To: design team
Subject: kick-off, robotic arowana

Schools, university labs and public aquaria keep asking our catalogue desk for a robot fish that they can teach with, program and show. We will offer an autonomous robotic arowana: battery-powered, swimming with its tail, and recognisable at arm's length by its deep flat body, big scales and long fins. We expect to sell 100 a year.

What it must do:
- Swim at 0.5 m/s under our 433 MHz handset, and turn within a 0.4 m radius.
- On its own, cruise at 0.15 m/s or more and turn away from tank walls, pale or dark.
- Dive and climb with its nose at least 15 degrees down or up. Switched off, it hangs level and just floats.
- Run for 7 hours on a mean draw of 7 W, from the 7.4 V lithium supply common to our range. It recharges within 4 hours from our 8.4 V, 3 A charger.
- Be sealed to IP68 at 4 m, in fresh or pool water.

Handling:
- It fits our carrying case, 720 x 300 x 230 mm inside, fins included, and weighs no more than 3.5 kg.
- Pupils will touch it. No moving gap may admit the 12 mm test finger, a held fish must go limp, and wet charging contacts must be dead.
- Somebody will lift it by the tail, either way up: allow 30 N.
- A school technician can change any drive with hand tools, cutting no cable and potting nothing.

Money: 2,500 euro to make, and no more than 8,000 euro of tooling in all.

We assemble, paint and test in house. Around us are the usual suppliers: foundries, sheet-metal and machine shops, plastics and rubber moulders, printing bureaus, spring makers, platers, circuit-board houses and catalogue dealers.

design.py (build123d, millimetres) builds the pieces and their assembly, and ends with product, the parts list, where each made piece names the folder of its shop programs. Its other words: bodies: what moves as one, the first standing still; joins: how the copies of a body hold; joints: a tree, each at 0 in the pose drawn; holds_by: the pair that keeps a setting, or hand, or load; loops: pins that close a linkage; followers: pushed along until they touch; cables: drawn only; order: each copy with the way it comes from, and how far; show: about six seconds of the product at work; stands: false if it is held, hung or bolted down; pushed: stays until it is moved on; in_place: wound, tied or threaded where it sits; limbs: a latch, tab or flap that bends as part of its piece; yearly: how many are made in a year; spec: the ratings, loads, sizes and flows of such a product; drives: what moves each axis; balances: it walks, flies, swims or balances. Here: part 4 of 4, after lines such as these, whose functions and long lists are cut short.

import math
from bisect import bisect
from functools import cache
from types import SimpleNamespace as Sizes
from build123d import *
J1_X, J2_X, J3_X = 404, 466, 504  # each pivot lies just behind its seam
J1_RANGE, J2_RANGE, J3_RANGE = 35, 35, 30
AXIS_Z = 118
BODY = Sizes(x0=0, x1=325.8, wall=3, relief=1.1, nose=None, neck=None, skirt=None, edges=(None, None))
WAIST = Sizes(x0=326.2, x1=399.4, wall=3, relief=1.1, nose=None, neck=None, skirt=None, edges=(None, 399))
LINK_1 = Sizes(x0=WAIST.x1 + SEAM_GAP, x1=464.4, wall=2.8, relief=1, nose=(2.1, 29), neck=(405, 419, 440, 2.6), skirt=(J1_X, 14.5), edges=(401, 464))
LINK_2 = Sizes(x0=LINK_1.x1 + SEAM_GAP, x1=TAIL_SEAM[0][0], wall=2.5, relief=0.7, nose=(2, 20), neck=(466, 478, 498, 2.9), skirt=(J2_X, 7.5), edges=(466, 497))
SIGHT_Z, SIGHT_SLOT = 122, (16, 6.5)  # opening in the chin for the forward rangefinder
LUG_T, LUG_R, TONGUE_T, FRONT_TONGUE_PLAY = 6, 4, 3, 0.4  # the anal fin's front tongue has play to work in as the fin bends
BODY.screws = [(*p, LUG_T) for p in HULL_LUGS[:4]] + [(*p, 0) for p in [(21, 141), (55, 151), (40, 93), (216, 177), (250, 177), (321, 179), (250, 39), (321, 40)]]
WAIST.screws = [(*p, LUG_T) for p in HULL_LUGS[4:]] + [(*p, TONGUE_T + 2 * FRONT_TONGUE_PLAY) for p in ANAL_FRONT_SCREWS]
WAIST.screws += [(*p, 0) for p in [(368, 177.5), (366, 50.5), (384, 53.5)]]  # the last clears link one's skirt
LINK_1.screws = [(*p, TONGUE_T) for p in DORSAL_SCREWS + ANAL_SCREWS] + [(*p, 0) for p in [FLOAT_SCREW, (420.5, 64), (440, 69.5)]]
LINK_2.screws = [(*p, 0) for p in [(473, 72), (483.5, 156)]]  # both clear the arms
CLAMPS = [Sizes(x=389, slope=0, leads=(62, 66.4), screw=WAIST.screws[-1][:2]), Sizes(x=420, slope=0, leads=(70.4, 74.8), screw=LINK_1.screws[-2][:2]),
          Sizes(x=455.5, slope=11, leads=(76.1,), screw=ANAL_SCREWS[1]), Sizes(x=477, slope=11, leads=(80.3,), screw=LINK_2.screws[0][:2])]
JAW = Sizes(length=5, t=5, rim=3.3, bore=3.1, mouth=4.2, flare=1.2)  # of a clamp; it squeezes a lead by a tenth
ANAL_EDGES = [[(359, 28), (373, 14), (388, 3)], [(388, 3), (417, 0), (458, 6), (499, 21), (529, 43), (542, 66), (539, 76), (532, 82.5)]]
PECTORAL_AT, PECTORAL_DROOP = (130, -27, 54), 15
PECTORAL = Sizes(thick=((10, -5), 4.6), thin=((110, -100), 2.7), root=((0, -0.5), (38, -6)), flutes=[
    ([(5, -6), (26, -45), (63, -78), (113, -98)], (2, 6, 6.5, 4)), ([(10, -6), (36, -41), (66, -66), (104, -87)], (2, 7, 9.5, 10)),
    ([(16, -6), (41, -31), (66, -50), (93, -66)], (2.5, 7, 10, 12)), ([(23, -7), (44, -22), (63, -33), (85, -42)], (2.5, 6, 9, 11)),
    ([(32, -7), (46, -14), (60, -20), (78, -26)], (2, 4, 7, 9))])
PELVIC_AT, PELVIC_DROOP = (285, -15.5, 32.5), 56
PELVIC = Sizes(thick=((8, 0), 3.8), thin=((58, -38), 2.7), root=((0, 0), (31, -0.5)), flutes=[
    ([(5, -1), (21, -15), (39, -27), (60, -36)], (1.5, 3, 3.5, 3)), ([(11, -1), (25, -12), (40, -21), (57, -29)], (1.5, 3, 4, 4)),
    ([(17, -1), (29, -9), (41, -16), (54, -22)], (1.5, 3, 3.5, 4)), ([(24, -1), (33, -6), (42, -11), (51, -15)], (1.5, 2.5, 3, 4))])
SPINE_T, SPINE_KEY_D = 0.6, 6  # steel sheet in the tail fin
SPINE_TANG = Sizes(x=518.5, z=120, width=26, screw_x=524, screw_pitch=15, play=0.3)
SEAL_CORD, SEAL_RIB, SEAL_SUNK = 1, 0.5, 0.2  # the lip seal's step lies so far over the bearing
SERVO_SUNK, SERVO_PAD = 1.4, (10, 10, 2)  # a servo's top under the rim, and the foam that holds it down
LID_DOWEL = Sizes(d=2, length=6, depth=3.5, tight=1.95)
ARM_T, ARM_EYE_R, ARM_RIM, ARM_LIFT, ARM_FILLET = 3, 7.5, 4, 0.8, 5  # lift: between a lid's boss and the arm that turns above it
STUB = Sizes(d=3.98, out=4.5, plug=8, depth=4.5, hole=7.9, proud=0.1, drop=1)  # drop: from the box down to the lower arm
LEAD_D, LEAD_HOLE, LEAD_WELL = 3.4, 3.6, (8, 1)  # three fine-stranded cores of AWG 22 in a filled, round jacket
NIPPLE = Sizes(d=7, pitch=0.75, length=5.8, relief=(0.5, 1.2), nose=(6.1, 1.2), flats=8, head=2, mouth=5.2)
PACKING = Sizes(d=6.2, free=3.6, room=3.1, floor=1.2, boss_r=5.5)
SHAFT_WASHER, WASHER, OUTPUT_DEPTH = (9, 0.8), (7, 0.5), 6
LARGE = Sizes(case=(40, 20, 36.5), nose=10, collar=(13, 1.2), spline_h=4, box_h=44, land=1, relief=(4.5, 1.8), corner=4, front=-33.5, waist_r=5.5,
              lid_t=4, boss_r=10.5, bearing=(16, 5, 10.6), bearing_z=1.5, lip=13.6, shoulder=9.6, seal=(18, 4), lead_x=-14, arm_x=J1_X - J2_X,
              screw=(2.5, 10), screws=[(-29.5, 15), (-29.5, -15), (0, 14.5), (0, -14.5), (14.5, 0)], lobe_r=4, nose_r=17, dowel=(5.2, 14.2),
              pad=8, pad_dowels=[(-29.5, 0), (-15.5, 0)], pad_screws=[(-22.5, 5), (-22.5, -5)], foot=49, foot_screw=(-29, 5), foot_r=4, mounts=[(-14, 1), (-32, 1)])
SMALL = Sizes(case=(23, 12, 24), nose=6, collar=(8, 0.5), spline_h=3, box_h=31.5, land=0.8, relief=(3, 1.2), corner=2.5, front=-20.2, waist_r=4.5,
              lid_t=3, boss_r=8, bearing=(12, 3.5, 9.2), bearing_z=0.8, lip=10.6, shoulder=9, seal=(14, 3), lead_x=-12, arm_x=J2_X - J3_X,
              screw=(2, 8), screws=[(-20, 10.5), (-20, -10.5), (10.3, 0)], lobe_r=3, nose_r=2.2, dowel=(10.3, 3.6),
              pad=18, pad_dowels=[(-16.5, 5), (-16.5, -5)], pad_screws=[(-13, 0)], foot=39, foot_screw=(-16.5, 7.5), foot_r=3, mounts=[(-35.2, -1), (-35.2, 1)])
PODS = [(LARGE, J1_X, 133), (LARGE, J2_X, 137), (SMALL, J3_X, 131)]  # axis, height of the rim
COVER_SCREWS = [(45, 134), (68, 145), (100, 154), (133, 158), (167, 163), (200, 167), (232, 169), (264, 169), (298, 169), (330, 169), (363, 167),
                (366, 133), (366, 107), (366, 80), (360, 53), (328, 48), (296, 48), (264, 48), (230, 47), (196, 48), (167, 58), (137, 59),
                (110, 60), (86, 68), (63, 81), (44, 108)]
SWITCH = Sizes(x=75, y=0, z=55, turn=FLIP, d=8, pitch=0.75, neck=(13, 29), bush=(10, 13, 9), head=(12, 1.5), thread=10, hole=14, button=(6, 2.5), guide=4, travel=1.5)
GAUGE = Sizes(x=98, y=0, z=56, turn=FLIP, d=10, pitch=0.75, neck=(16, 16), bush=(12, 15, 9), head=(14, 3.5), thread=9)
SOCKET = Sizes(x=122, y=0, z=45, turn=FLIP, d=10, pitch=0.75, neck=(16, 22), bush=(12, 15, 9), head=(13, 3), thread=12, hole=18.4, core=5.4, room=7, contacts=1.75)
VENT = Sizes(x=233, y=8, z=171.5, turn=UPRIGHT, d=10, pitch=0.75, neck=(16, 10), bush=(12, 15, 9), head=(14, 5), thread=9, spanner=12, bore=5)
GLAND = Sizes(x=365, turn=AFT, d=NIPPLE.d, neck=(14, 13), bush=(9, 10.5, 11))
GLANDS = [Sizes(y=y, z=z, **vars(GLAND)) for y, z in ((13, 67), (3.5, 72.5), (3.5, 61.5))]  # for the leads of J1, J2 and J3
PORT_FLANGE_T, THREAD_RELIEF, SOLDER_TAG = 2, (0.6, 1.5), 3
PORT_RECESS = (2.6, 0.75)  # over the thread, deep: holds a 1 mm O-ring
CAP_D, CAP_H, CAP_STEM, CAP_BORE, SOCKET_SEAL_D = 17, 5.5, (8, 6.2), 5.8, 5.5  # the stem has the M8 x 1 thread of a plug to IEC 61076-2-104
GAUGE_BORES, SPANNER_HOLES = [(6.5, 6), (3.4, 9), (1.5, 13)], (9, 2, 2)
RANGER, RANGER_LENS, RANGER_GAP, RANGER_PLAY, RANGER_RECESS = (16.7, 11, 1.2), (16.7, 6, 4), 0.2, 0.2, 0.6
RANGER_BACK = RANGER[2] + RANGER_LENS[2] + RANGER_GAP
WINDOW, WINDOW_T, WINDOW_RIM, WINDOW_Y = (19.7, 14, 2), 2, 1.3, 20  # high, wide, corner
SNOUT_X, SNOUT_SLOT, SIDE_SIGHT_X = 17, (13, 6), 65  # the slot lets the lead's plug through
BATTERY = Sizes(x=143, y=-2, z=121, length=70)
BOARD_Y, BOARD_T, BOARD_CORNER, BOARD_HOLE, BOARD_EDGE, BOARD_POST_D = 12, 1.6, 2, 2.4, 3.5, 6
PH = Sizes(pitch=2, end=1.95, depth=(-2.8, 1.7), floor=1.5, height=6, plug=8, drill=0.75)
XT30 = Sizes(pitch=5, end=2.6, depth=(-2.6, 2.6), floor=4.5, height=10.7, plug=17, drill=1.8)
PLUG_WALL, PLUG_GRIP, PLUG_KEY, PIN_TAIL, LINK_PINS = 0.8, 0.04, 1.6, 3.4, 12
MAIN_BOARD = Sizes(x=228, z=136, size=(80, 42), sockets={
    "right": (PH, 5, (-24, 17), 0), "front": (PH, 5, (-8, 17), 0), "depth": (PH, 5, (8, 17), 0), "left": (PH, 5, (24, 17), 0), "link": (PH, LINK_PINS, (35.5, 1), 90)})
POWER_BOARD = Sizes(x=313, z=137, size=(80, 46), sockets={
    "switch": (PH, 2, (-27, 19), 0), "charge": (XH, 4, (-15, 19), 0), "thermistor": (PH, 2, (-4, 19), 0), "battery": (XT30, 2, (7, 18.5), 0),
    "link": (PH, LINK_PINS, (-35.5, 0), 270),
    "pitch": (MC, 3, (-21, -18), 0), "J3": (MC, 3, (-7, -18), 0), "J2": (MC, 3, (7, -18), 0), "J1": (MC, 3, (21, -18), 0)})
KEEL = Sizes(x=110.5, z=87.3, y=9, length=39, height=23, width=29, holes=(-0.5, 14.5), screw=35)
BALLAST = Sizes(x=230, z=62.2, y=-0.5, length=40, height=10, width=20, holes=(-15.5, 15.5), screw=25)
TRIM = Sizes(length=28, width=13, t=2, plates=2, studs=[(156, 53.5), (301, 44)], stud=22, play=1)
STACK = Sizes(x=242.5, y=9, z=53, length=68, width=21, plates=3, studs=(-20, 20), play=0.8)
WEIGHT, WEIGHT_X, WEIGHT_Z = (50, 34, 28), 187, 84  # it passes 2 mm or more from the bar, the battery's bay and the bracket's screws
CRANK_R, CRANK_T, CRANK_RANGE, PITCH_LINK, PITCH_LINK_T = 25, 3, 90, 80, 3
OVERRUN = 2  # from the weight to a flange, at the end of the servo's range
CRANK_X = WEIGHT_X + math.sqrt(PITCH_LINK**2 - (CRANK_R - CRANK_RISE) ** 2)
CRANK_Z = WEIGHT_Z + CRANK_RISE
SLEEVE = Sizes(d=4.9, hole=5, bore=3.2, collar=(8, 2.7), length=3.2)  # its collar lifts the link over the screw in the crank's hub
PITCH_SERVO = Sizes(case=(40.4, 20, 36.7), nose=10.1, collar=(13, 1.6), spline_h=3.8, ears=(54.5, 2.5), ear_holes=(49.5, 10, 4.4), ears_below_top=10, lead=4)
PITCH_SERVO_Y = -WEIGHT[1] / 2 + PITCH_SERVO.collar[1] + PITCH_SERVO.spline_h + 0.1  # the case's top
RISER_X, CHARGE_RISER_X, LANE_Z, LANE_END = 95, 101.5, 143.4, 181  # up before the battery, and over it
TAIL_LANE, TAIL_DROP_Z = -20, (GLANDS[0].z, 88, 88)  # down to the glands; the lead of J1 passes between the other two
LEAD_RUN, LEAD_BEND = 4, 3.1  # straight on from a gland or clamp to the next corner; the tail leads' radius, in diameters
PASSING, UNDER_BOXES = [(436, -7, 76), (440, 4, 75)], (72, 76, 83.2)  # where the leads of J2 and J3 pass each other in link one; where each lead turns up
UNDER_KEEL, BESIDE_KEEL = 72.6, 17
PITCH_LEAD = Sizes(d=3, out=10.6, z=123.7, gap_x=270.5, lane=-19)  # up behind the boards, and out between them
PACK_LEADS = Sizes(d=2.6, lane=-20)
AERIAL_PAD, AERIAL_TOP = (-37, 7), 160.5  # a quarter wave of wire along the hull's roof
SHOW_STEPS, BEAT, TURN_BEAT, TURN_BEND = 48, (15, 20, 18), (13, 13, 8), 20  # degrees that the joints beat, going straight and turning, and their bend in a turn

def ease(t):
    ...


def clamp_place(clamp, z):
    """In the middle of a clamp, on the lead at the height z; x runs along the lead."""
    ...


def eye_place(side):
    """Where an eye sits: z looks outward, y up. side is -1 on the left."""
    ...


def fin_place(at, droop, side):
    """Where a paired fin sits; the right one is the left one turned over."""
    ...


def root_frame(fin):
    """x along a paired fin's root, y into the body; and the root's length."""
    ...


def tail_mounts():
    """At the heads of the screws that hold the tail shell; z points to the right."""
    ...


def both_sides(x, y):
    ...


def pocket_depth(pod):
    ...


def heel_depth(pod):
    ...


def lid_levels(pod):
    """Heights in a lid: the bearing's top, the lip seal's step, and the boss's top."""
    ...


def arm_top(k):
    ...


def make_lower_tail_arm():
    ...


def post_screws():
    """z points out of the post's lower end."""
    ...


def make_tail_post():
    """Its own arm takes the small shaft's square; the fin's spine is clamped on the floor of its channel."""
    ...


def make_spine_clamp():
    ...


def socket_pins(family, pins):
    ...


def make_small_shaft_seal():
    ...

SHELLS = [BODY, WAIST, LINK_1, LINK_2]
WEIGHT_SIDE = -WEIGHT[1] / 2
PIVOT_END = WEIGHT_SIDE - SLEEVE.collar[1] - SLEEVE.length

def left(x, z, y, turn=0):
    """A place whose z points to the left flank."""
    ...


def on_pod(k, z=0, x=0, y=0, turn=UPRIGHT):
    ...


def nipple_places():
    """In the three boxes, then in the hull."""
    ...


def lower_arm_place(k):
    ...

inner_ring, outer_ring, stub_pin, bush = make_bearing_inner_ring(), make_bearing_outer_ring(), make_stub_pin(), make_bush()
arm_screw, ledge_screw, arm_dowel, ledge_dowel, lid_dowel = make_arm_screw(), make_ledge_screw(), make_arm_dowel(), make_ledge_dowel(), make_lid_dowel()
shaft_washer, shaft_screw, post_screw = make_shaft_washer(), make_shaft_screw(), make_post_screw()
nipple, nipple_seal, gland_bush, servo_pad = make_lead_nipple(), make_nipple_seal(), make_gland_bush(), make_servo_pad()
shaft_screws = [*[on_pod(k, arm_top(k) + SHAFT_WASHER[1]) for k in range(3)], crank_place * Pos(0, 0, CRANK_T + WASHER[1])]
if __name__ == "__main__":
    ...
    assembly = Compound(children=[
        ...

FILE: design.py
        on_pod(2, lid_levels(SMALL)[1]) * make_small_shaft_seal(),  # Small shaft seal-1
        lower_arm_place(2) * make_lower_tail_arm(),  # Lower tail arm-1
        Location() * make_tail_post(),  # Tail post-1
        *[place * post_screw for place in [*(foot * Pos(0, 0, ARM_T) for foot in post_screws()), *tail_mounts()]],  # Post screw
        left(SPINE_TANG.screw_x, SPINE_TANG.z, -SPINE_T / 2) * make_spine_clamp(),  # Spine clamp-1
        *[on_pod(k, -PODS[k][0].box_h) * stub_pin for k in range(3)],  # Stub pin
        *[on_pod(k, -PODS[k][0].box_h - STUB.drop) * bush for k in range(3)],  # Bush
        *[on_pod(k, -LID_DOWEL.depth, x, y) * lid_dowel for k in range(3) for x, y in both_sides(*PODS[k][0].dowel)],  # Lid dowel
        *[on_pod(k, -SERVO_SUNK, PODS[k][0].lead_x) * servo_pad for k in range(3)],  # Servo pad
        *[place * nipple for place in nipple_places()],  # Lead nipple
        *[place * Pos(0, 0, -NIPPLE.length - PACKING.room) * nipple_seal for place in nipple_places()],  # Nipple seal
        *[on_pod(k, arm_top(k)) * shaft_washer for k in range(3)],  # Shaft washer
        *[place * shaft_screw for place in shaft_screws],  # Shaft screw
    ])


# ================================================================ product
PRINTED, STEEL, GOLD = "PA12", "stainless steel 316", "#8c6c2e paint"
TAIL_SERVO = "digital robot servo 40 x 20 x 36.5 without ears, AWG 22 lead from its floor, coreless motor, steel gears, 180 deg, 7.4 V, 5.5 A and 3.0 N m at stall"
MICRO_SERVO = "digital micro servo 23 x 12 x 24 without ears, AWG 22 lead from its floor, coreless motor, steel gears, 180 deg, 7.4 V, 2.1 A and 1.15 N m at stall"
STANDARD_SERVO = "digital standard servo 40.4 x 20 x 36.7 with ears, metal gears, 180 deg, 7.4 V, 2.3 A and 1.75 N m at stall"
BUTTON_SWITCH = "sealed panel push button 8 mm, latching, raised, 1 A, IP68"
SMALL_BEARING = "stainless ball bearing SMR128-ZZ, 8 x 12 x 3.5"
TO_LEFT, TO_RIGHT, ABOVE, BELOW, AHEAD, BEHIND = [0, -1, 0], [0, 1, 0], [0, 0, 1], [0, 0, -1], [-1, 0, 0], [1, 0, 0]


def copies(name, first, last):
    return [f"{name}-{k}" for k in range(first, last + 1)]


def made(names, material, finish, **more):
    return {name: {"folder": name.lower().replace(" ", "_"), "material": material, "finish": finish, **more} for name in names}


def bought(name, material, finish, grams, **more):
    return {"bought": name, "material": material, "finish": finish, "grams": grams, **more}


def stainless(name):
    return {"bought": name, "material": STEEL, "finish": "stainless steel"}


def thread(male, d, pitch, start, end):
    return {"male": male, "d": d, "pitch": pitch, "from": [0, 0, start], "to": [0, 0, end]}


def nipple_thread(pod):
    ends = [[pod.lead_x, 0, z] for z in (-heel_depth(pod), NIPPLE.length - heel_depth(pod))]
    return {"male": False, "d": NIPPLE.d, "pitch": NIPPLE.pitch, "from": ends[0], "to": ends[1]}


def servo_pieces(name, sold_as, servo, grams):
    top = servo.collar[1] + servo.spline_h
    return {f"{name} case": bought(sold_as, "PA6-GF30", "black plastic", grams - 1.2),
            f"{name} output": bought(sold_as, "steel C45", "steel", 1.2, threads=[thread(False, 3, 0.5, top, top - OUTPUT_DEPTH)])}


def connector_pieces(name, sold_as, grams):
    return {f"{name} socket": bought(f"{sold_as}, upright board header", "PA6", "white plastic", grams),
            f"{name} plug": bought(f"{sold_as}, keyed housing with crimp contacts", "PA6", "white plastic", grams)}


def shell_screw_names(shell):
    before = sum(len(other.screws) for other in SHELLS[:SHELLS.index(shell)])
    return copies("Shell screw", before + 1, before + len(shell.screws))


LAST_SHELL_SCREW = sum(len(shell.screws) for shell in SHELLS)
BRACKET_FOOT_SCREWS = copies("Shell screw", LAST_SHELL_SCREW + 1, LAST_SHELL_SCREW + 2)
POST_SCREWS, TAIL_MOUNT_SCREWS, SPINE_SCREWS = copies("Post screw", 1, 2), copies("Post screw", 3, 4), copies("Button screw", 5, 6)
TAIL_SCREWS, BOARD_SCREWS, LINK_1_MOUNTS, LINK_2_MOUNTS = (copies("Short tapping screw", *span) for span in ((1, 3), (4, 11), (12, 13), (14, 15)))
SIDE_INSERTS, TRIM_INSERTS = copies("Cover insert", 1, len(COVER_SCREWS)) + copies("Keel insert", 1, 4), copies("Keel insert", 5, 8)
ON_MAIN_BOARD = ["Sensor %s-1", "Sensor %s-2", "Sensor %s-3", "Sensor %s-4", "Link %s-1"]
ON_POWER_BOARD = ["Link %s-2", "Switch %s-1", "Charge lead %s-1", "Thermistor %s-1", "Battery %s-1", "Servo %s-1", "Servo %s-2", "Servo %s-3", "Servo %s-4"]


def joint_parts(k):
    """The copies of tail joint k, counted from 0; its arms reach to the next box, or are the tail's post and lower arm."""
    n, small = k + 1, k == 2
    name = lambda large, other: f"{other}-1" if small else f"{large}-{n}"
    return Sizes(
        box=name("Servo box", "Small servo box"), lid=name("Servo lid", "Small servo lid"), seal=name("Lid seal", "Small lid seal"), lip=name("Shaft seal", "Small shaft seal"),
        screws=copies("Small lid screw", 1, 3) if small else copies("Lid screw", 5 * k + 1, 5 * n), dowels=copies("Lid dowel", 2 * k + 1, 2 * n),
        case=name("Tail servo case", "Micro servo case"), output=name("Tail servo output", "Micro servo output"), shaft=name("Output shaft", "Small output shaft"),
        inner=name("Bearing inner ring", "Small bearing inner ring"), outer=name("Bearing outer ring", "Small bearing outer ring"),
        upper=("Upper arm-1", "Short upper arm-1", "Tail post-1")[k], lower=("Lower arm-1", "Short lower arm-1", "Lower tail arm-1")[k],
        upper_dowels=[] if small else copies("Arm dowel", 2 * k + 1, 2 * n), upper_screws=(copies("Button screw", 7, 8), ["Button screw-9"], [])[k],
        lower_screws=POST_SCREWS if small else copies("Arm screw", 2 * k + 1, 2 * n),
        pad=f"Servo pad-{n}", nipple=f"Lead nipple-{n}", ring=f"Nipple seal-{n}", pin=f"Stub pin-{n}", bush=f"Bush-{n}", washer=f"Shaft washer-{n}", screw=f"Shaft screw-{n}")


JOINTS = [joint_parts(k) for k in range(3)]


def standing(j):
    return [j.box, j.lid, j.seal, j.lip, *j.screws, *j.dowels, j.pin, j.pad, j.nipple, j.ring, j.case, j.outer]


def turning(j):
    return [j.output, j.shaft, j.inner, j.upper, *j.upper_dowels, *j.upper_screws, j.lower, *j.lower_screws, j.bush, j.washer, j.screw]


def put(names, way, travel=60, **more):
    return {"put": names if isinstance(names, list) else [names], "from": list(way), "travel": travel, **more}


def group(name, first, *steps):
    return {"group": name, "steps": [{"put": first if isinstance(first, list) else [first]}, *steps]}


def box_steps(k):
    """Builds servo box k aside. The bearing is pressed on its shaft by the inner ring and then slides down into the lid; the lip seal comes last and shuts it in."""
    j, n = JOINTS[k], k + 1
    return group(f"box {n}", j.box, put(j.pin, BELOW, 25), put([*j.dowels, j.seal], ABOVE, 10), put([j.case, j.output], ABOVE, 45), put(j.pad, ABOVE, 10),
                 put(j.ring, BELOW, 15), put(j.nipple, BELOW, 20),
                 group(f"lid {n}", j.lid, group(f"shaft {n}", j.shaft, put([j.inner, j.outer], BELOW, 20)), put(f"@shaft {n}", ABOVE, 25), put(j.lip, ABOVE, 20)),
                 put(f"@lid {n}", ABOVE, 20), put(j.screws, ABOVE, 25))


def link_steps(k):
    """Hangs the next box on joint k: it rises with the lower arm onto the stub pin, and the upper arm drops over the square and into the lid."""
    j, n = JOINTS[k], k + 1
    return [
        box_steps(n), group(f"lower arm {n}", j.lower, put(j.bush, ABOVE, 10), put(f"@box {n + 1}", ABOVE, 20), put(j.lower_screws, BELOW, 20)),
        put(f"@lower arm {n}", BELOW, 75), group(f"upper arm {n}", j.upper, put(j.upper_dowels, BELOW, 10)), put(f"@upper arm {n}", ABOVE, 30),
        put([j.washer, *j.upper_screws], ABOVE, 30), put(j.screw, ABOVE, 30),
    ]


def flank_steps(side):
    """A body shell with its eye and its paired fins."""
    n, word = (1, "left") if side < 0 else (2, "right")
    outward = eye_place(side).z_axis.direction
    pulls = [-(fin_place(at, droop, side) * root_frame(fin)[0]).y_axis.direction
             for fin, at, droop in ((PECTORAL, PECTORAL_AT, PECTORAL_DROOP), (PELVIC, PELVIC_AT, PELVIC_DROOP))]
    return [group(f"{word} flank", f"Body shell {word}-1", put(f"Eye bezel-{n}", outward, 20), put(f"Eye window-{n}", outward, 20),
                  put(f"Pectoral fin-{n}", pulls[0], 30), put(f"Pelvic fin-{n}", pulls[1], 30)), put(f"@{word} flank", [0, side, 0], 80)]


def run(d, *corners, body="front", bend=3.5):
    """A cable's way along straight runs, each corner rounded to a radius of `bend` diameters."""
    points = [Vector(corner) for corner in corners]
    ways = [(b - a).normalized() for a, b in zip(points, points[1:])]
    through = [(points[0], ways[0])]
    for corner, before, after in zip(points[1:], ways, ways[1:]):
        back = bend * d * math.tan(math.radians(before.get_angle(after)) / 2)
        through += [(corner - before * back, before), (corner + after * back, after)]
    through.append((points[-1], ways[-1]))
    return [[body, [round(v, 2) for v in point], [round(v, 3) for v in way]] for point, way in through]


def into_plug(board, name, lane):
    """The last corner of a lead, out in its lane, and its end in the plug."""
    family, _, (u, v), _ = board.sockets[name]
    return (board.x + u, lane, board.z + v), (board.x + u, BOARD_Y - BOARD_T - family.plug, board.z + v)


def over_battery(d, finish, start, board, name):
    """A lead from the head or the throat: up before the battery, over it in its own lane, and into its plug."""
    x, lane, _ = start[-1]
    corner, end = into_plug(board, name, lane)
    return {"d": d, "finish": finish, "through": run(d, *start, (x, lane, LANE_Z), (LANE_END, lane, LANE_Z), (LANE_END + 12, lane, corner[2]), corner, end)}


def on_gland(k, x):
    """A point on the axis of the hull's gland for lead k."""
    return x, GLANDS[k].y, GLANDS[k].z


def in_clamp(n, k, *along):
    """Points on lead k, so far along it from the middle of clamp n."""
    return [tuple((clamp_place(CLAMPS[n], CLAMPS[n].leads[2 - k]) * Pos(x, 0, 0)).position) for x in along]


def into_box(k, z):
    """The last corner of a tail lead, under its box, and its end at the servo's floor."""
    pod, axis, rim = PODS[k]
    return [(axis + pod.lead_x, 0, height) for height in (z, rim - pocket_depth(pod))]


def tail_lead(k):
    """From its plug on the power board, through its gland in the hull and from clamp to clamp, to the servo in box k; it hangs free only across the joints."""
    corner, end = into_plug(POWER_BOARD, f"J{k + 1}", TAIL_LANE)
    mouth, turn, out = JAW.length / 2, JAW.length / 2 + LEAD_RUN, GLAND.x + NIPPLE.head
    inside = run(LEAD_D, end, corner, (corner[0], TAIL_LANE, TAIL_DROP_Z[k]), on_gland(k, corner[0]), on_gland(k, GLAND.x))
    start = [on_gland(k, out), on_gland(k, out + LEAD_RUN)]
    if k == 0:
        ways = {"front": [*start, *into_box(k, UNDER_BOXES[k])]}
    else:
        link_1 = [*in_clamp(1, k, -mouth, turn), PASSING[k - 1]]
        ways = {"front": [*start, *in_clamp(0, k, -turn, mouth)], "link 1": link_1 + (into_box(k, UNDER_BOXES[k]) if k == 1 else in_clamp(2, k, -turn, mouth))}
    if k == 2:
        ways["link 2"] = [*in_clamp(3, k, -mouth), *into_box(k, UNDER_BOXES[k])]
    outside = [point for body, corners in ways.items() for point in run(LEAD_D, *corners, body=body, bend=LEAD_BEND)]
    return {"d": LEAD_D, "finish": "black rubber", "through": inside + outside}


def pack_lead(d, finish, z, name, shift):
    """From the battery's end, along the cover, and up to its plug."""
    corner, end = [(x + shift, y, height) for x, y, height in into_plug(POWER_BOARD, name, PACK_LEADS.lane)]
    rise = corner[2] - z
    return {"d": d, "finish": finish, "through": run(d, (BATTERY.x + BATTERY.length / 2, PACK_LEADS.lane, z), (corner[0] - rise / 3, PACK_LEADS.lane, z), corner, end)}


def link_wire(rise, colour):
    """One core of the lead that arches from board to board."""
    corners = [*into_plug(MAIN_BOARD, "link", -4)[::-1], *into_plug(POWER_BOARD, "link", -4)]
    return {"d": 1.2, "finish": f"{colour} plastic", "through": run(1.2, *[(x, y, z + rise) for x, y, z in corners])}


def gait(step):
    beat, swell = step / 8, min(step / 4, 1, (SHOW_STEPS - step) / 4)
    turn = ease(beat - 2.5) * (1 - ease(beat - 4.5))
    reaches = [straight + turn * (turning - straight) for straight, turning in zip(BEAT, TURN_BEAT)]
    move = {f"J{k + 1}": round(swell * (turn * TURN_BEND + reach * math.sin(2 * math.pi * beat - k * math.radians(55))), 1) for k, reach in enumerate(reaches)}
    return {"move": {**move, "pitch": round(-80 * math.sin(2 * math.pi * step / SHOW_STEPS), 1)}, "seconds": 0.125, "steady": True}


RANGER_Z, PITCH_LEAD_Y = SIGHT_Z - 1.7, PITCH_SERVO_Y + PITCH_SERVO.case[2] - PITCH_SERVO.lead
PITCH_LEAD_X = CRANK_X - PITCH_SERVO.nose
PITCH_LEAD_WAY = [(PITCH_LEAD_X, PITCH_LEAD_Y, CRANK_Z), *[(PITCH_LEAD_X - PITCH_LEAD.out, PITCH_LEAD_Y, z) for z in (CRANK_Z, PITCH_LEAD.z)],
                  *[(PITCH_LEAD.gap_x, y, PITCH_LEAD.z) for y in (PITCH_LEAD_Y, PITCH_LEAD.lane)]]
AERIAL_X, AERIAL_Z = MAIN_BOARD.x + AERIAL_PAD[0], MAIN_BOARD.z + AERIAL_PAD[1]
AERIAL_WAY = [(AERIAL_X, BOARD_Y - BOARD_T, AERIAL_Z), (AERIAL_X, 5, AERIAL_Z), (AERIAL_X + 2, 5, 155.5), (AERIAL_X + 24, 5, AERIAL_TOP), (AERIAL_X + 142, 5, AERIAL_TOP)]
RANGER_END, RANGER_Y = SIDE_SIGHT_X + RANGER_LENS[1] / 2, WINDOW_Y - RANGER_BACK + RANGER[2] + 1.1

product = {
    "name": "Robotic arowana",
    "yearly": 100,
    "pieces": {
        **made([f"{shell} shell {side}" for shell in ("Body", "Waist", "Link one", "Link two", "Tail") for side in ("left", "right")], PRINTED, GOLD),
        **made(["Eye bezel"], PRINTED, "#8f9a1c paint"),
        **made(["Eye window"], "acrylic", "#17171a plastic"),
        **made(["Pectoral fin"], "silicone", "#5f5030 rubber"),
        **made(["Pelvic fin"], "silicone", "#8a5428 rubber"),
        **made(["Dorsal fin"], "silicone", "#5e5c44 rubber"),
        **made(["Anal fin"], "silicone", "#5a2c28 rubber"),
        **made(["Tail fin"], "silicone", "#7c4426 rubber"),
        **made(["Fin spine"], "stainless spring steel 301", "stainless steel"),
        **made(["Hull", "Hull cover"], PRINTED, "black paint"),
        **{name: made([name], "brass C360", "nickel", threads=[thread(False, port.d, port.pitch, -PORT_RECESS[1], -port.bush[2])])[name]
           for name, port in (("Switch bush", SWITCH), ("Port bush", SOCKET))},
        **made(["Gland bush"], "brass C360", "nickel", threads=[thread(False, NIPPLE.d, NIPPLE.pitch, 0, -NIPPLE.length)]),
        **made(["Lead nipple"], "brass C360", "nickel", threads=[thread(True, NIPPLE.d, NIPPLE.pitch, -NIPPLE.relief[1], NIPPLE.nose[1] - NIPPLE.length)]),
        **made(["Nipple seal"], "rubber EPDM", "black rubber"),
        **made(["Sensor bracket"], PRINTED, "grey plastic"),
        **made(["Sensor window"], "acrylic", "clear"),
        **made(["Pressure cap"], STEEL, "stainless steel", threads=[thread(True, GAUGE.d, GAUGE.pitch, -THREAD_RELIEF[1], -GAUGE.thread)]),
        **made(["Socket cap"], STEEL, "stainless steel", threads=[thread(True, CAP_STEM[0], 1, -THREAD_RELIEF[1], -CAP_STEM[1])]),
        **made(["Battery pad", "Servo pad"], "foam", "black foam"),
        **made(["Float", "Link float", "Box float"], "foam", "white foam"),  # a rigid closed-cell grade that keeps its volume at depth
        **made(["Trim plate", "Ballast plate", "Guide rod", "Pitch crank", "Pivot sleeve", "Output shaft", "Small output shaft", "Stub pin",
                "Upper arm", "Short upper arm", "Fork shim"], STEEL, "stainless steel"),
        **made(["Pitch bracket"], "stainless steel 304", "stainless steel"),

        **made(["Keel", "Ballast bar", "Pitch weight"], "brass C360", "brass"),
        **made(["Pitch link"], "acetal (POM)", "black plastic"),
        **{name: made([name], "acetal (POM)", "black plastic", threads=[nipple_thread(pod)])[name] for name, pod in (("Servo box", LARGE), ("Small servo box", SMALL))},
        **made(["Servo lid", "Small servo lid", "Tail post", "Spine clamp", "Lower arm", "Short lower arm", "Lower tail arm"], "aluminium 6061-T6", "anodised aluminium"),
        **made(["Main board", "Power board"], "FR4", "green"),
        **servo_pieces("Tail servo", TAIL_SERVO, LARGE, 60),
        **servo_pieces("Micro servo", MICRO_SERVO, SMALL, 20),
        **servo_pieces("Pitch servo", STANDARD_SERVO, PITCH_SERVO, 60),
        **connector_pieces("Sensor", "JST PH connector, 5 pins, 2 A, for AWG 32 to 28", 0.2),
        **connector_pieces("Link", "JST PH connector, 12 pins, 2 A, for AWG 30 to 24", 0.5),
        **connector_pieces("Switch", "JST PH connector, 2 pins, 2 A, for AWG 32 to 28", 0.1),
        **connector_pieces("Thermistor", "JST PH connector, 2 pins, 2 A, for AWG 32 to 28", 0.1),
        **connector_pieces("Charge lead", "JST XH connector, 4 pins, 3 A, for AWG 28 to 22", 0.3),
        "Servo socket": bought("Phoenix MCV 1,5/3-G-3,5 connector, 3 pins, 8 A, upright board header", "PA6", "green plastic", 1),
        "Servo plug": bought("Phoenix MC 1,5/3-ST-3,5 connector, 3 pins, 8 A, keyed plug with screw clamps for AWG 28 to 16", "PA6", "green plastic", 2),
        "Battery socket": bought("XT30 connector, 2 pins, 20 A, upright board plug", "PA6", "yellow plastic", 1),
        "Battery plug": bought("XT30 connector, 2 pins, 20 A, with solder cups for AWG 16", "PA6", "yellow plastic", 1),
        "Battery": bought("lithium-ion battery pack 2S3P 18650, 7.4 V 9.0 Ah, 20 A, with protection board, balancer and thermistor", "lithium-ion cells in PVC", "blue plastic", 295),
        # Water swallows 4.3 of 850 nm a metre, out and back, so it sees a pale wall at 0.24 m and a dark one at 0.17. On its own the fish therefore cruises at
        # 0.2 m/s: it needs 0.14 m ahead of its snout for the turn of 0.32 m radius. Its top speed is for open water, under the radio.
        "Rangefinder": bought("infrared triangulating rangefinder module GP2Y0E03, 850 nm, 40 to 500 mm, 3.3 V 26 mA, I2C", "FR4", "black plastic", 0.7),
        "Pressure sensor": bought("gel-filled pressure sensor MS5837-02BA on a round carrier board, 3.3 V 1.5 mA, I2C", "FR4", "white plastic", 0.2),
        "Switch body": bought(BUTTON_SWITCH, STEEL, "stainless steel", 3, threads=[thread(True, SWITCH.d, SWITCH.pitch, 0, -SWITCH.thread)]),
        "Switch button": bought(BUTTON_SWITCH, STEEL, "stainless steel", 0.6),
        "Charging socket": bought("circular connector M8 A, 4 pins, panel, front mount, 30 V, 3 A", "brass", "nickel", 6.3, threads=[
            thread(True, SOCKET.d, SOCKET.pitch, 0, -SOCKET.thread), thread(False, CAP_STEM[0], 1, SOCKET.head[1], SOCKET.head[1] - SOCKET.room)]),
        # lets the gas of a failing cell out long before the cover yields; without its poppet it takes the pump for the leak test
        "Relief valve": bought("pressure relief valve M10 x 0.75 for underwater housings, opens outward at 0.5 bar, with test port, IP68", "aluminium 6061-T6",
                               "anodised aluminium", 3, threads=[thread(True, VENT.d, VENT.pitch, 0, -VENT.thread)]),
        **{name: {**stainless("BEARING 688"), "material": "stainless steel 420"} for name in ("Bearing inner ring", "Bearing outer ring")},
        "Small bearing inner ring": bought(SMALL_BEARING, "stainless steel 420", "stainless steel", 0.4),
        "Small bearing outer ring": bought(SMALL_BEARING, "stainless steel 420", "stainless steel", 0.7),
        "Bush": bought("flanged plain bush 4 x 5.5 x 4, flange 9.5, plastic", "filled pa6 with solid lubricant", "dark grey plastic", 0.12),
        "Hull seal": bought("O-ring 240 x 2.5, NBR, laid in its groove", "rubber NBR", "black rubber", 4.6),
        "Lid seal": bought("O-ring 40 x 1, NBR, laid in its groove", "rubber NBR", "black rubber", 0.13),
        "Small lid seal": bought("O-ring 24 x 1, NBR, laid in its groove", "rubber NBR", "black rubber", 0.08),
        **{name: {"bought": f"ORING {bore}x{SEAL_CORD}", "material": "rubber NBR"}
           for name, bore in (("Switch seal", SWITCH.d), ("Socket seal", SOCKET_SEAL_D), ("Port seal", SOCKET.d))},
        "Shaft seal": bought("rotary shaft seal 10 x 18 x 4, NBR, with a stainless spring, greased", "rubber NBR", "black rubber", 1.2),
        "Small shaft seal": bought("rotary shaft seal 10 x 14 x 3, NBR, greased", "rubber NBR", "black rubber", 0.4),
        "Shaft washer": bought("large washer ISO7093 M3, 9 x 0.8, stainless A4", STEEL, "stainless steel", 0.35),
        "Cover insert": {"bought": "INSERT M2.5x4"}, "Keel insert": {"bought": "INSERT M4x6"},
        "Shell screw": {**stainless("TAPPING 2.2x9.5"), "finish": "blackened steel"},
        "Short tapping screw": {**stainless("TAPPING 2.2x6.5"), "finish": "blackened steel"},
        **{name: stainless(size) for name, size in {
            "Large tapping screw": "TAPPING 3.5x9.5", "Cover screw": "ISO4762 M2.5x8", "Lid screw": "ISO4762 M2.5x10", "Small lid screw": "ISO4762 M2x8",
            "Keel screw": f"ISO4762 M4x{KEEL.screw}", "Ballast screw": f"ISO4762 M4x{BALLAST.screw}", "Trim stud": f"ROD M4x{TRIM.stud}", "Trim nut": "ISO10511 M4",
            "Shaft screw": "ISO7380 M3x6", "Button screw": "ISO7380 M3x8", "Crank screw": "ISO7380 M3x10", "Weight screw": "ISO7380 M3x12",
            "Arm screw": "ISO10642 M3x10", "Ledge screw": "ISO7380 M3x12", "Post screw": "ISO10642 M2.5x8", "Washer": "ISO7089 M3",
            "Cover dowel": "ISO2338 3x8", "Lid dowel": "ISO2338 2x6", "Arm dowel": "ISO2338 4x8", "Ledge dowel": "ISO2338 4x14"}.items()},
    },
    "bodies": {
        "front": ["Hull-1"],
        "link 1": [*turning(JOINTS[0]), *standing(JOINTS[1]), "Link one shell left-1", "Link one shell right-1", *shell_screw_names(LINK_1), *LINK_1_MOUNTS,
                   *copies("Link float", 1, 2), "Box float-1", "Dorsal fin-1", "Anal fin-1"],
        "link 2": [*turning(JOINTS[1]), *standing(JOINTS[2]), "Link two shell left-1", "Link two shell right-1", *shell_screw_names(LINK_2), *LINK_2_MOUNTS],
        "tail": [*turning(JOINTS[2]), "Tail shell left-1", "Tail shell right-1", *TAIL_SCREWS, *TAIL_MOUNT_SCREWS, "Fin spine-1", "Tail fin-1", "Spine clamp-1", *SPINE_SCREWS],
        "crank": ["Pitch servo output-1", "Pitch crank-1", "Washer-3", "Shaft screw-4", "Pivot sleeve-2", "Washer-2", "Crank screw-1"],
        "pitch link": ["Pitch link-1"],
        "weight": ["Pitch weight-1", "Pivot sleeve-1", "Washer-1", "Weight screw-1"],
        "button": ["Switch button-1"],
    },
    # Screws in metal that turn or shake, and the trim studs, take medium threadlocker; the socket takes thread sealant, so that its cap comes off without it.
    "joins": [
        *[pair for j in JOINTS for pair in ([j.pin, j.box, "press"], [j.inner, j.shaft, "press"], [j.lip, j.lid, "press"],
                                            [j.bush, j.lower, "press"], [j.pad, j.case, "glue"])],
        *[[name, j.box, "press"] for j in JOINTS for name in j.dowels], *[[name, j.upper, "press"] for j in JOINTS for name in j.upper_dowels],
        *[[name, "Hull-1", "press"] for name in copies("Ledge dowel", 1, 2) + copies("Cover dowel", 1, 2)],
        ["Pitch servo output-1", "Pitch crank-1", "press"],
        *[[name, "Hull-1", "press"] for name in [*SIDE_INSERTS, *TRIM_INSERTS]],  # knurled, and melted in with a hot tip
        *[[name, "Hull-1", "glue"] for name in [*copies("Float", 1, 2), *copies("Port bush", 1, 3), "Rangefinder-1"]],
        *[[name, "Sensor bracket-1", "glue"] for name in copies("Rangefinder", 2, 3)],
        *[[name, "Hull-1", "glue"] for name in ("Sensor window-1", "Sensor window-3", "Switch bush-1", *copies("Gland bush", 1, 3))],
        ["Sensor window-2", "Hull cover-1", "glue"], ["Box float-1", JOINTS[0].lower, "glue"],
        *[pair for n, word in ((1, "left"), (2, "right")) for pair in (
            [f"Eye bezel-{n}", f"Body shell {word}-1", "glue"], [f"Eye window-{n}", f"Eye bezel-{n}", "glue"], [f"Link float-{n}", f"Link one shell {word}-1", "glue"],
            [f"Pectoral fin-{n}", f"Body shell {word}-1", "snap"], [f"Pelvic fin-{n}", f"Body shell {word}-1", "snap"])],
        *[[name % "socket", board, "solder"] for names, board in ((ON_MAIN_BOARD, "Main board-1"), (ON_POWER_BOARD, "Power board-1")) for name in names],
        *[[name % "plug", name % "socket", "press"] for name in ON_MAIN_BOARD + ON_POWER_BOARD],  # held by contacts and lock ramps
        ["Tail fin-1", "Fin spine-1", "overmould"], ["Pressure sensor-1", "Pressure cap-1", "glue"], ["Battery pad-1", "Hull cover-1", "glue"],
    ],
    "joints": [
        {"name": "J1", "type": "hinge", "on": "front", "moves": "link 1", "at": [J1_X, 0, AXIS_Z], "axis": ABOVE, "range": [-J1_RANGE, J1_RANGE]},
        {"name": "J2", "type": "hinge", "on": "link 1", "moves": "link 2", "at": [J2_X, 0, AXIS_Z], "axis": ABOVE, "range": [-J2_RANGE, J2_RANGE]},
        {"name": "J3", "type": "hinge", "on": "link 2", "moves": "tail", "at": [J3_X, 0, AXIS_Z], "axis": ABOVE, "range": [-J3_RANGE, J3_RANGE]},
        {"name": "pitch", "type": "hinge", "on": "front", "moves": "crank", "at": [CRANK_X, WEIGHT_SIDE, CRANK_Z], "axis": TO_LEFT, "range": [-CRANK_RANGE, CRANK_RANGE]},
        {"name": "crank pin", "type": "hinge", "on": "crank", "moves": "pitch link", "at": [CRANK_X, PIVOT_END + SLEEVE.length / 2, CRANK_Z - CRANK_R], "axis": TO_LEFT},
        {"name": "weight", "type": "slide", "on": "front", "moves": "weight", "at": [WEIGHT_X, 0, WEIGHT_Z], "axis": BEHIND, "range": [-CRANK_R - OVERRUN, CRANK_R + OVERRUN]},
        {"name": "switch", "type": "slide", "on": "front", "moves": "button", "at": [SWITCH.x, 0, SWITCH.z], "axis": ABOVE, "range": [0, SWITCH.travel],
         "holds_by": ["Switch button-1", "Switch body-1"]},
    ],
    # the anal fin bends under the first joint: its front part stays with the waist, which holds its tongue
    "limbs": [{"name": "anal root", "of": "Anal fin-1", "box": [[ANAL_EDGES[0][0][0] - 1, -1, -TONGUE_T], [J1_X, AXIS_Z, TONGUE_T]], "at": [J1_X, 0, 0], "axis": ABOVE,
               "range": [-J1_RANGE, J1_RANGE]}],
    "followers": [{"joint": "anal root", "between": ["anal root", "Waist shell right-1", "Waist shell left-1"], "pushed": True}],
    "loops": [{"between": ["pitch link", "weight"], "at": [WEIGHT_X, PIVOT_END + SLEEVE.length / 2, WEIGHT_Z], "axis": TO_LEFT}],
    "drives": [
        {"joint": "J1", "by": [JOINTS[0].case, JOINTS[0].output], "rated": 0.96, "peak": 3.0, "speed": 540},
        {"joint": "J2", "by": [JOINTS[1].case, JOINTS[1].output], "rated": 0.96, "peak": 3.0, "speed": 540},
        {"joint": "J3", "by": [JOINTS[2].case, JOINTS[2].output], "rated": 0.38, "peak": 1.15, "speed": 540},
        {"joint": "pitch", "by": ["Pitch servo case-1", "Pitch servo output-1"], "rated": 0.58, "peak": 1.75, "speed": 330},
    ],
    "balances": True,
    "stands": False,
    # Electrics
    #   charging      3 A from an 8.4 V lithium charger; the M8 socket carries plus, minus, the pack's thermistor and a pilot contact. The charger's plug bridges
    #                 its own plus to the pilot, which closes a MOSFET behind a 4 A fuse. Without the charger no contact has a voltage, and 940 ohms hold
    #                 the pilot at minus, so that a wet socket stays dead
    #   logic rail    7.4 V behind a P-channel MOSFET whose gate the throat button pulls down, and a timer for 1 s after it: the button is the stop, and cuts
    #                 the tail's drives at once, then the pitch servo and both boards when the timer ends
    #   tail rail     7.4 V behind two more, which need both the button and the controller's RUN line; it feeds the three tail servos. When the button opens,
    #                 it also pulls RUN down. While RUN is low, whether by the button or by the controller itself, the controller keeps the pitch weight centred
    #   pitch rail    the logic rail behind one more, which needs the controller's PITCH line; it feeds the pitch servo, and is dropped when that jams
    #   6 V rail      step-down converter on the logic rail, for the main board, through the link lead
    #   3.3 V rail    0.2 A regulator on the main board, for controller, inertial unit, radio and sensors
    #   J1, J2 servo  5.5 A at stall each, on a 7 A fuse; J3 servo 2.1 A and pitch servo 2.3 A, each on 3 A: driver and potentiometer inside, pulses from the
    #                 controller over the link lead, each on a three-core lead and a screw-clamp plug of the power board; no brakes, no fans
    #                 each servo's return passes a 20 milliohm shunt that the controller reads every millisecond: it drops RUN, and the tail goes limp, when one
    #                 draws a fifth of its stall current more than the gait needs for 10 ms (weed, a net, a hand), when the inertial unit finds the fish held,
    #                 when the depth sensor is out of the water, or on the radio's stop, which is given before the fish is caught
    #   rangefinders (three) and depth sensor  I2C, each on a five-core lead and a PH plug of the main board; the radio has a 165 mm wire aerial, open at its end
    "cables": [
        *[tail_lead(k) for k in range(3)],
        {"d": PITCH_LEAD.d, "finish": "black rubber", "through": run(PITCH_LEAD.d, *PITCH_LEAD_WAY, *into_plug(POWER_BOARD, "pitch", PITCH_LEAD.lane))},
        pack_lead(2, "white plastic", 135, "thermistor", 0),
        pack_lead(PACK_LEADS.d, "black rubber", 132, "battery", -XT30.pitch / 2), pack_lead(PACK_LEADS.d, "red rubber", 129, "battery", XT30.pitch / 2),
        *[link_wire(rise, colour) for (rise, _), colour in zip(socket_pins(PH, LINK_PINS), ["white", "blue"] * 4 + ["red", "black", "yellow", "green"])],
        over_battery(2, "grey plastic", [(RANGER_END, RANGER_Y, RANGER_Z), (RISER_X - 2, RANGER_Y, RANGER_Z), (RISER_X, -7, 128)], MAIN_BOARD, "right"),
        over_battery(2, "grey plastic", [(SNOUT_X + WINDOW_T + RANGER_BACK, 0, SIGHT_Z), (RISER_X - 8, 0, SIGHT_Z), (RISER_X, -9.3, 131)], MAIN_BOARD, "front"),
        over_battery(2, "grey plastic", [(GAUGE.x, 0, GAUGE.z + GAUGE.thread - GAUGE_BORES[0][1] + BOARD_T), (GAUGE.x, 0, UNDER_KEEL), (GAUGE.x, BESIDE_KEEL, UNDER_KEEL),
                                         (GAUGE.x, BESIDE_KEEL, 105), (GAUGE.x, -11.6, 112)], MAIN_BOARD, "depth"),
        over_battery(2, "grey plastic", [(RANGER_END, -RANGER_Y, RANGER_Z), (RISER_X - 13, -RANGER_Y, RANGER_Z), (RISER_X, -13.9, RANGER_Z)], MAIN_BOARD, "left"),
        over_battery(2, "black plastic", [(SWITCH.x, 0, SWITCH.z + SWITCH.thread + SOLDER_TAG), (SWITCH.x, 0, 98), (RISER_X, -16.2, 110)], POWER_BOARD, "switch"),
        over_battery(3.6, "red rubber", [(SOCKET.x, 0, SOCKET.z + SOCKET.thread + SOLDER_TAG), (SOCKET.x, 0, UNDER_KEEL), (CHARGE_RISER_X, BESIDE_KEEL + 2, UNDER_KEEL),
                                       (CHARGE_RISER_X, BESIDE_KEEL + 2, 106), (CHARGE_RISER_X, -19.3, 114)], POWER_BOARD, "charge"),
        {"d": 1, "finish": "yellow plastic", "through": run(1, *AERIAL_WAY)},
    ],
    "order": [
        {"put": ["Hull-1"]}, put(SIDE_INSERTS + copies("Cover dowel", 1, 2), TO_LEFT), put(TRIM_INSERTS, BELOW, 20), put(copies("Gland bush", 1, 3), BEHIND, 35),
        put("Rangefinder-1", AHEAD, 20), put("Sensor window-1", AHEAD, 20), put("Sensor window-3", TO_RIGHT, 30),
        put("Port bush-3", ABOVE, 30), put("Port seal-3", ABOVE, 30), put("Relief valve-1", ABOVE, 30),
        put(["Switch bush-1", "Port bush-1", "Port bush-2"], BELOW, 30),
        put(["Switch seal-1", "Port seal-1", "Port seal-2"], BELOW, 30), put(["Switch body-1", "Switch button-1"], BELOW, 40), put("Charging socket-1", BELOW, 40),
        group("depth sensor", "Pressure cap-1", put("Pressure sensor-1", ABOVE, 20)), put("@depth sensor", BELOW, 40),
        put("Socket seal-1", BELOW, 20), put("Socket cap-1", BELOW, 20),
        put(["Keel-1", "Ballast bar-1"], TO_LEFT), put(copies("Keel screw", 1, 2) + copies("Ballast screw", 1, 2), TO_LEFT), put(copies("Trim stud", 1, 4), BELOW, 30),
        group("rangefinders", "Sensor bracket-1", put("Rangefinder-2", TO_LEFT, 15), put("Rangefinder-3", TO_RIGHT, 15)),
        put("@rangefinders", TO_LEFT), put(BRACKET_FOOT_SCREWS, TO_LEFT),
        group("pitch slide", "Pitch bracket-1", group("weight", "Pitch weight-1", put(copies("Guide rod", 1, 2), BEHIND, 90)), put("@weight", TO_LEFT, 40),
              put(copies("Button screw", 1, 2), AHEAD, 15), put(copies("Button screw", 3, 4), BEHIND, 15)),
        put("@pitch slide", TO_LEFT), put(["Pitch servo case-1", "Pitch servo output-1"], TO_LEFT), put(copies("Large tapping screw", 1, 6), TO_LEFT),
        put("Pitch crank-1", TO_LEFT, 20), put(["Washer-3", *copies("Pivot sleeve", 1, 2)], TO_LEFT, 20), put(["Shaft screw-4", "Pitch link-1"], TO_LEFT, 20),
        put(copies("Washer", 1, 2), TO_LEFT, 20), put(["Weight screw-1", "Crank screw-1"], TO_LEFT, 20),
        group("main board", "Main board-1", put([name % "socket" for name in ON_MAIN_BOARD], TO_LEFT, 15)), put("@main board", TO_LEFT),
        group("power board", "Power board-1", put([name % "socket" for name in ON_POWER_BOARD], TO_LEFT, 15)), put("@power board", TO_LEFT),
        put(BOARD_SCREWS, TO_LEFT), put("Battery-1", TO_LEFT, 70),
        # Each tail lead goes bare through its nipple, sleeve and bush, and gets its plug inside the hull; a servo comes out the same way, and nothing is cut.
        put(copies("Nipple seal", 4, 6), BEHIND, 20), put(copies("Lead nipple", 4, 6), BEHIND, 20),
        box_steps(0), put("@box 1", BEHIND, 30), put(copies("Ledge dowel", 1, 2) + copies("Washer", 4, 5), ABOVE, 30), put(copies("Ledge screw", 1, 2), ABOVE, 30),
        put("Fork shim-1", TO_LEFT, 30), put(copies("Washer", 6, 7), BELOW, 45), put(copies("Ledge screw", 3, 4), BELOW, 45),
        *link_steps(0), put("Box float-1", TO_LEFT, 50), *link_steps(1),
        put("Tail post-1", ABOVE, 55), put(JOINTS[2].washer, ABOVE, 30), put(JOINTS[2].screw, ABOVE, 30),
        group("lower arm 3", JOINTS[2].lower, put(JOINTS[2].bush, ABOVE, 10)), put("@lower arm 3", BELOW, 30), put(POST_SCREWS, BELOW, 20),
        group("fin on its spine", "Fin spine-1", {"put": ["Tail fin-1"], "in_place": "poured"}),  # pressed round it in the mould
        put("@fin on its spine", TO_LEFT, 20), put("Spine clamp-1", TO_LEFT, 20), put(SPINE_SCREWS, TO_LEFT, 20),
        # The depth sensor's plug passes its bush end first. The leads of switch and socket pass theirs with bare crimp contacts, which click into their plugs inside the hull.
        put([name % "plug" for name in ON_MAIN_BOARD + ON_POWER_BOARD], TO_LEFT, 40), put("Hull seal-1", TO_LEFT, 30),
        group("cover", "Hull cover-1", put("Sensor window-2", TO_LEFT, 20), put("Battery pad-1", TO_RIGHT, 30)), put("@cover", TO_LEFT, 40),
        put(copies("Cover screw", 1, len(COVER_SCREWS)), TO_LEFT, 40),
        put(copies("Float", 1, 2), ABOVE, 30), *[put(name, BELOW, 30) for name in copies("Ballast plate", 1, STACK.plates)], put(copies("Trim nut", 3, 4), BELOW, 30),
        # the leads are laid into the clamps of each right half, with the tail straight
        put("Tail shell right-1", TO_RIGHT, 30), put(TAIL_MOUNT_SCREWS, TO_RIGHT, 20), put("Tail shell left-1", TO_LEFT, 30), put(TAIL_SCREWS, TO_LEFT, 30),
        put("Link two shell right-1", TO_RIGHT, 40), put(LINK_2_MOUNTS[1], TO_RIGHT, 20),
        put("Link two shell left-1", TO_LEFT, 40), put([*shell_screw_names(LINK_2), LINK_2_MOUNTS[0]], TO_LEFT, 40),
        group("link one right", "Link one shell right-1", put("Link float-2", TO_LEFT, 30)), put("@link one right", TO_RIGHT, 45), put(LINK_1_MOUNTS, TO_RIGHT, 20),
        put(["Dorsal fin-1", "Anal fin-1"], TO_LEFT, 45),
        group("link one left", "Link one shell left-1", put("Link float-1", TO_RIGHT, 30)), put("@link one left", TO_LEFT, 45), put(shell_screw_names(LINK_1), TO_LEFT, 45),
        put("Waist shell right-1", TO_RIGHT, 50), put("Waist shell left-1", TO_LEFT, 50), put(shell_screw_names(WAIST), TO_LEFT, 50),
        *flank_steps(1), *flank_steps(-1), put(shell_screw_names(BODY), TO_LEFT, 60),
        *[put(copies("Trim plate", 2 * k + 1, 2 * k + 2), BELOW, 30) for k in range(TRIM.plates)], put(copies("Trim nut", 1, 2), BELOW, 30),
    ],
    "show": [gait(step) for step in range(1, SHOW_STEPS + 1)],
    "spec": {"size": [640, None, 203], "grams": 3000, "volts": 7.4, "watts": 7, "run_hours": 7, "ip": 68,
             "loads": [{"joint": "J1", "newton_metres": 3}, {"joint": "J2", "newton_metres": 3}, {"joint": "J3", "newton_metres": 1.15},
                       *[{"on": "Tail post-1", "newtons": 30, "way": way} for way in (ABOVE, BELOW)]]},  # the servos' stall torques, and the fish's weight on its tail, either way up
}
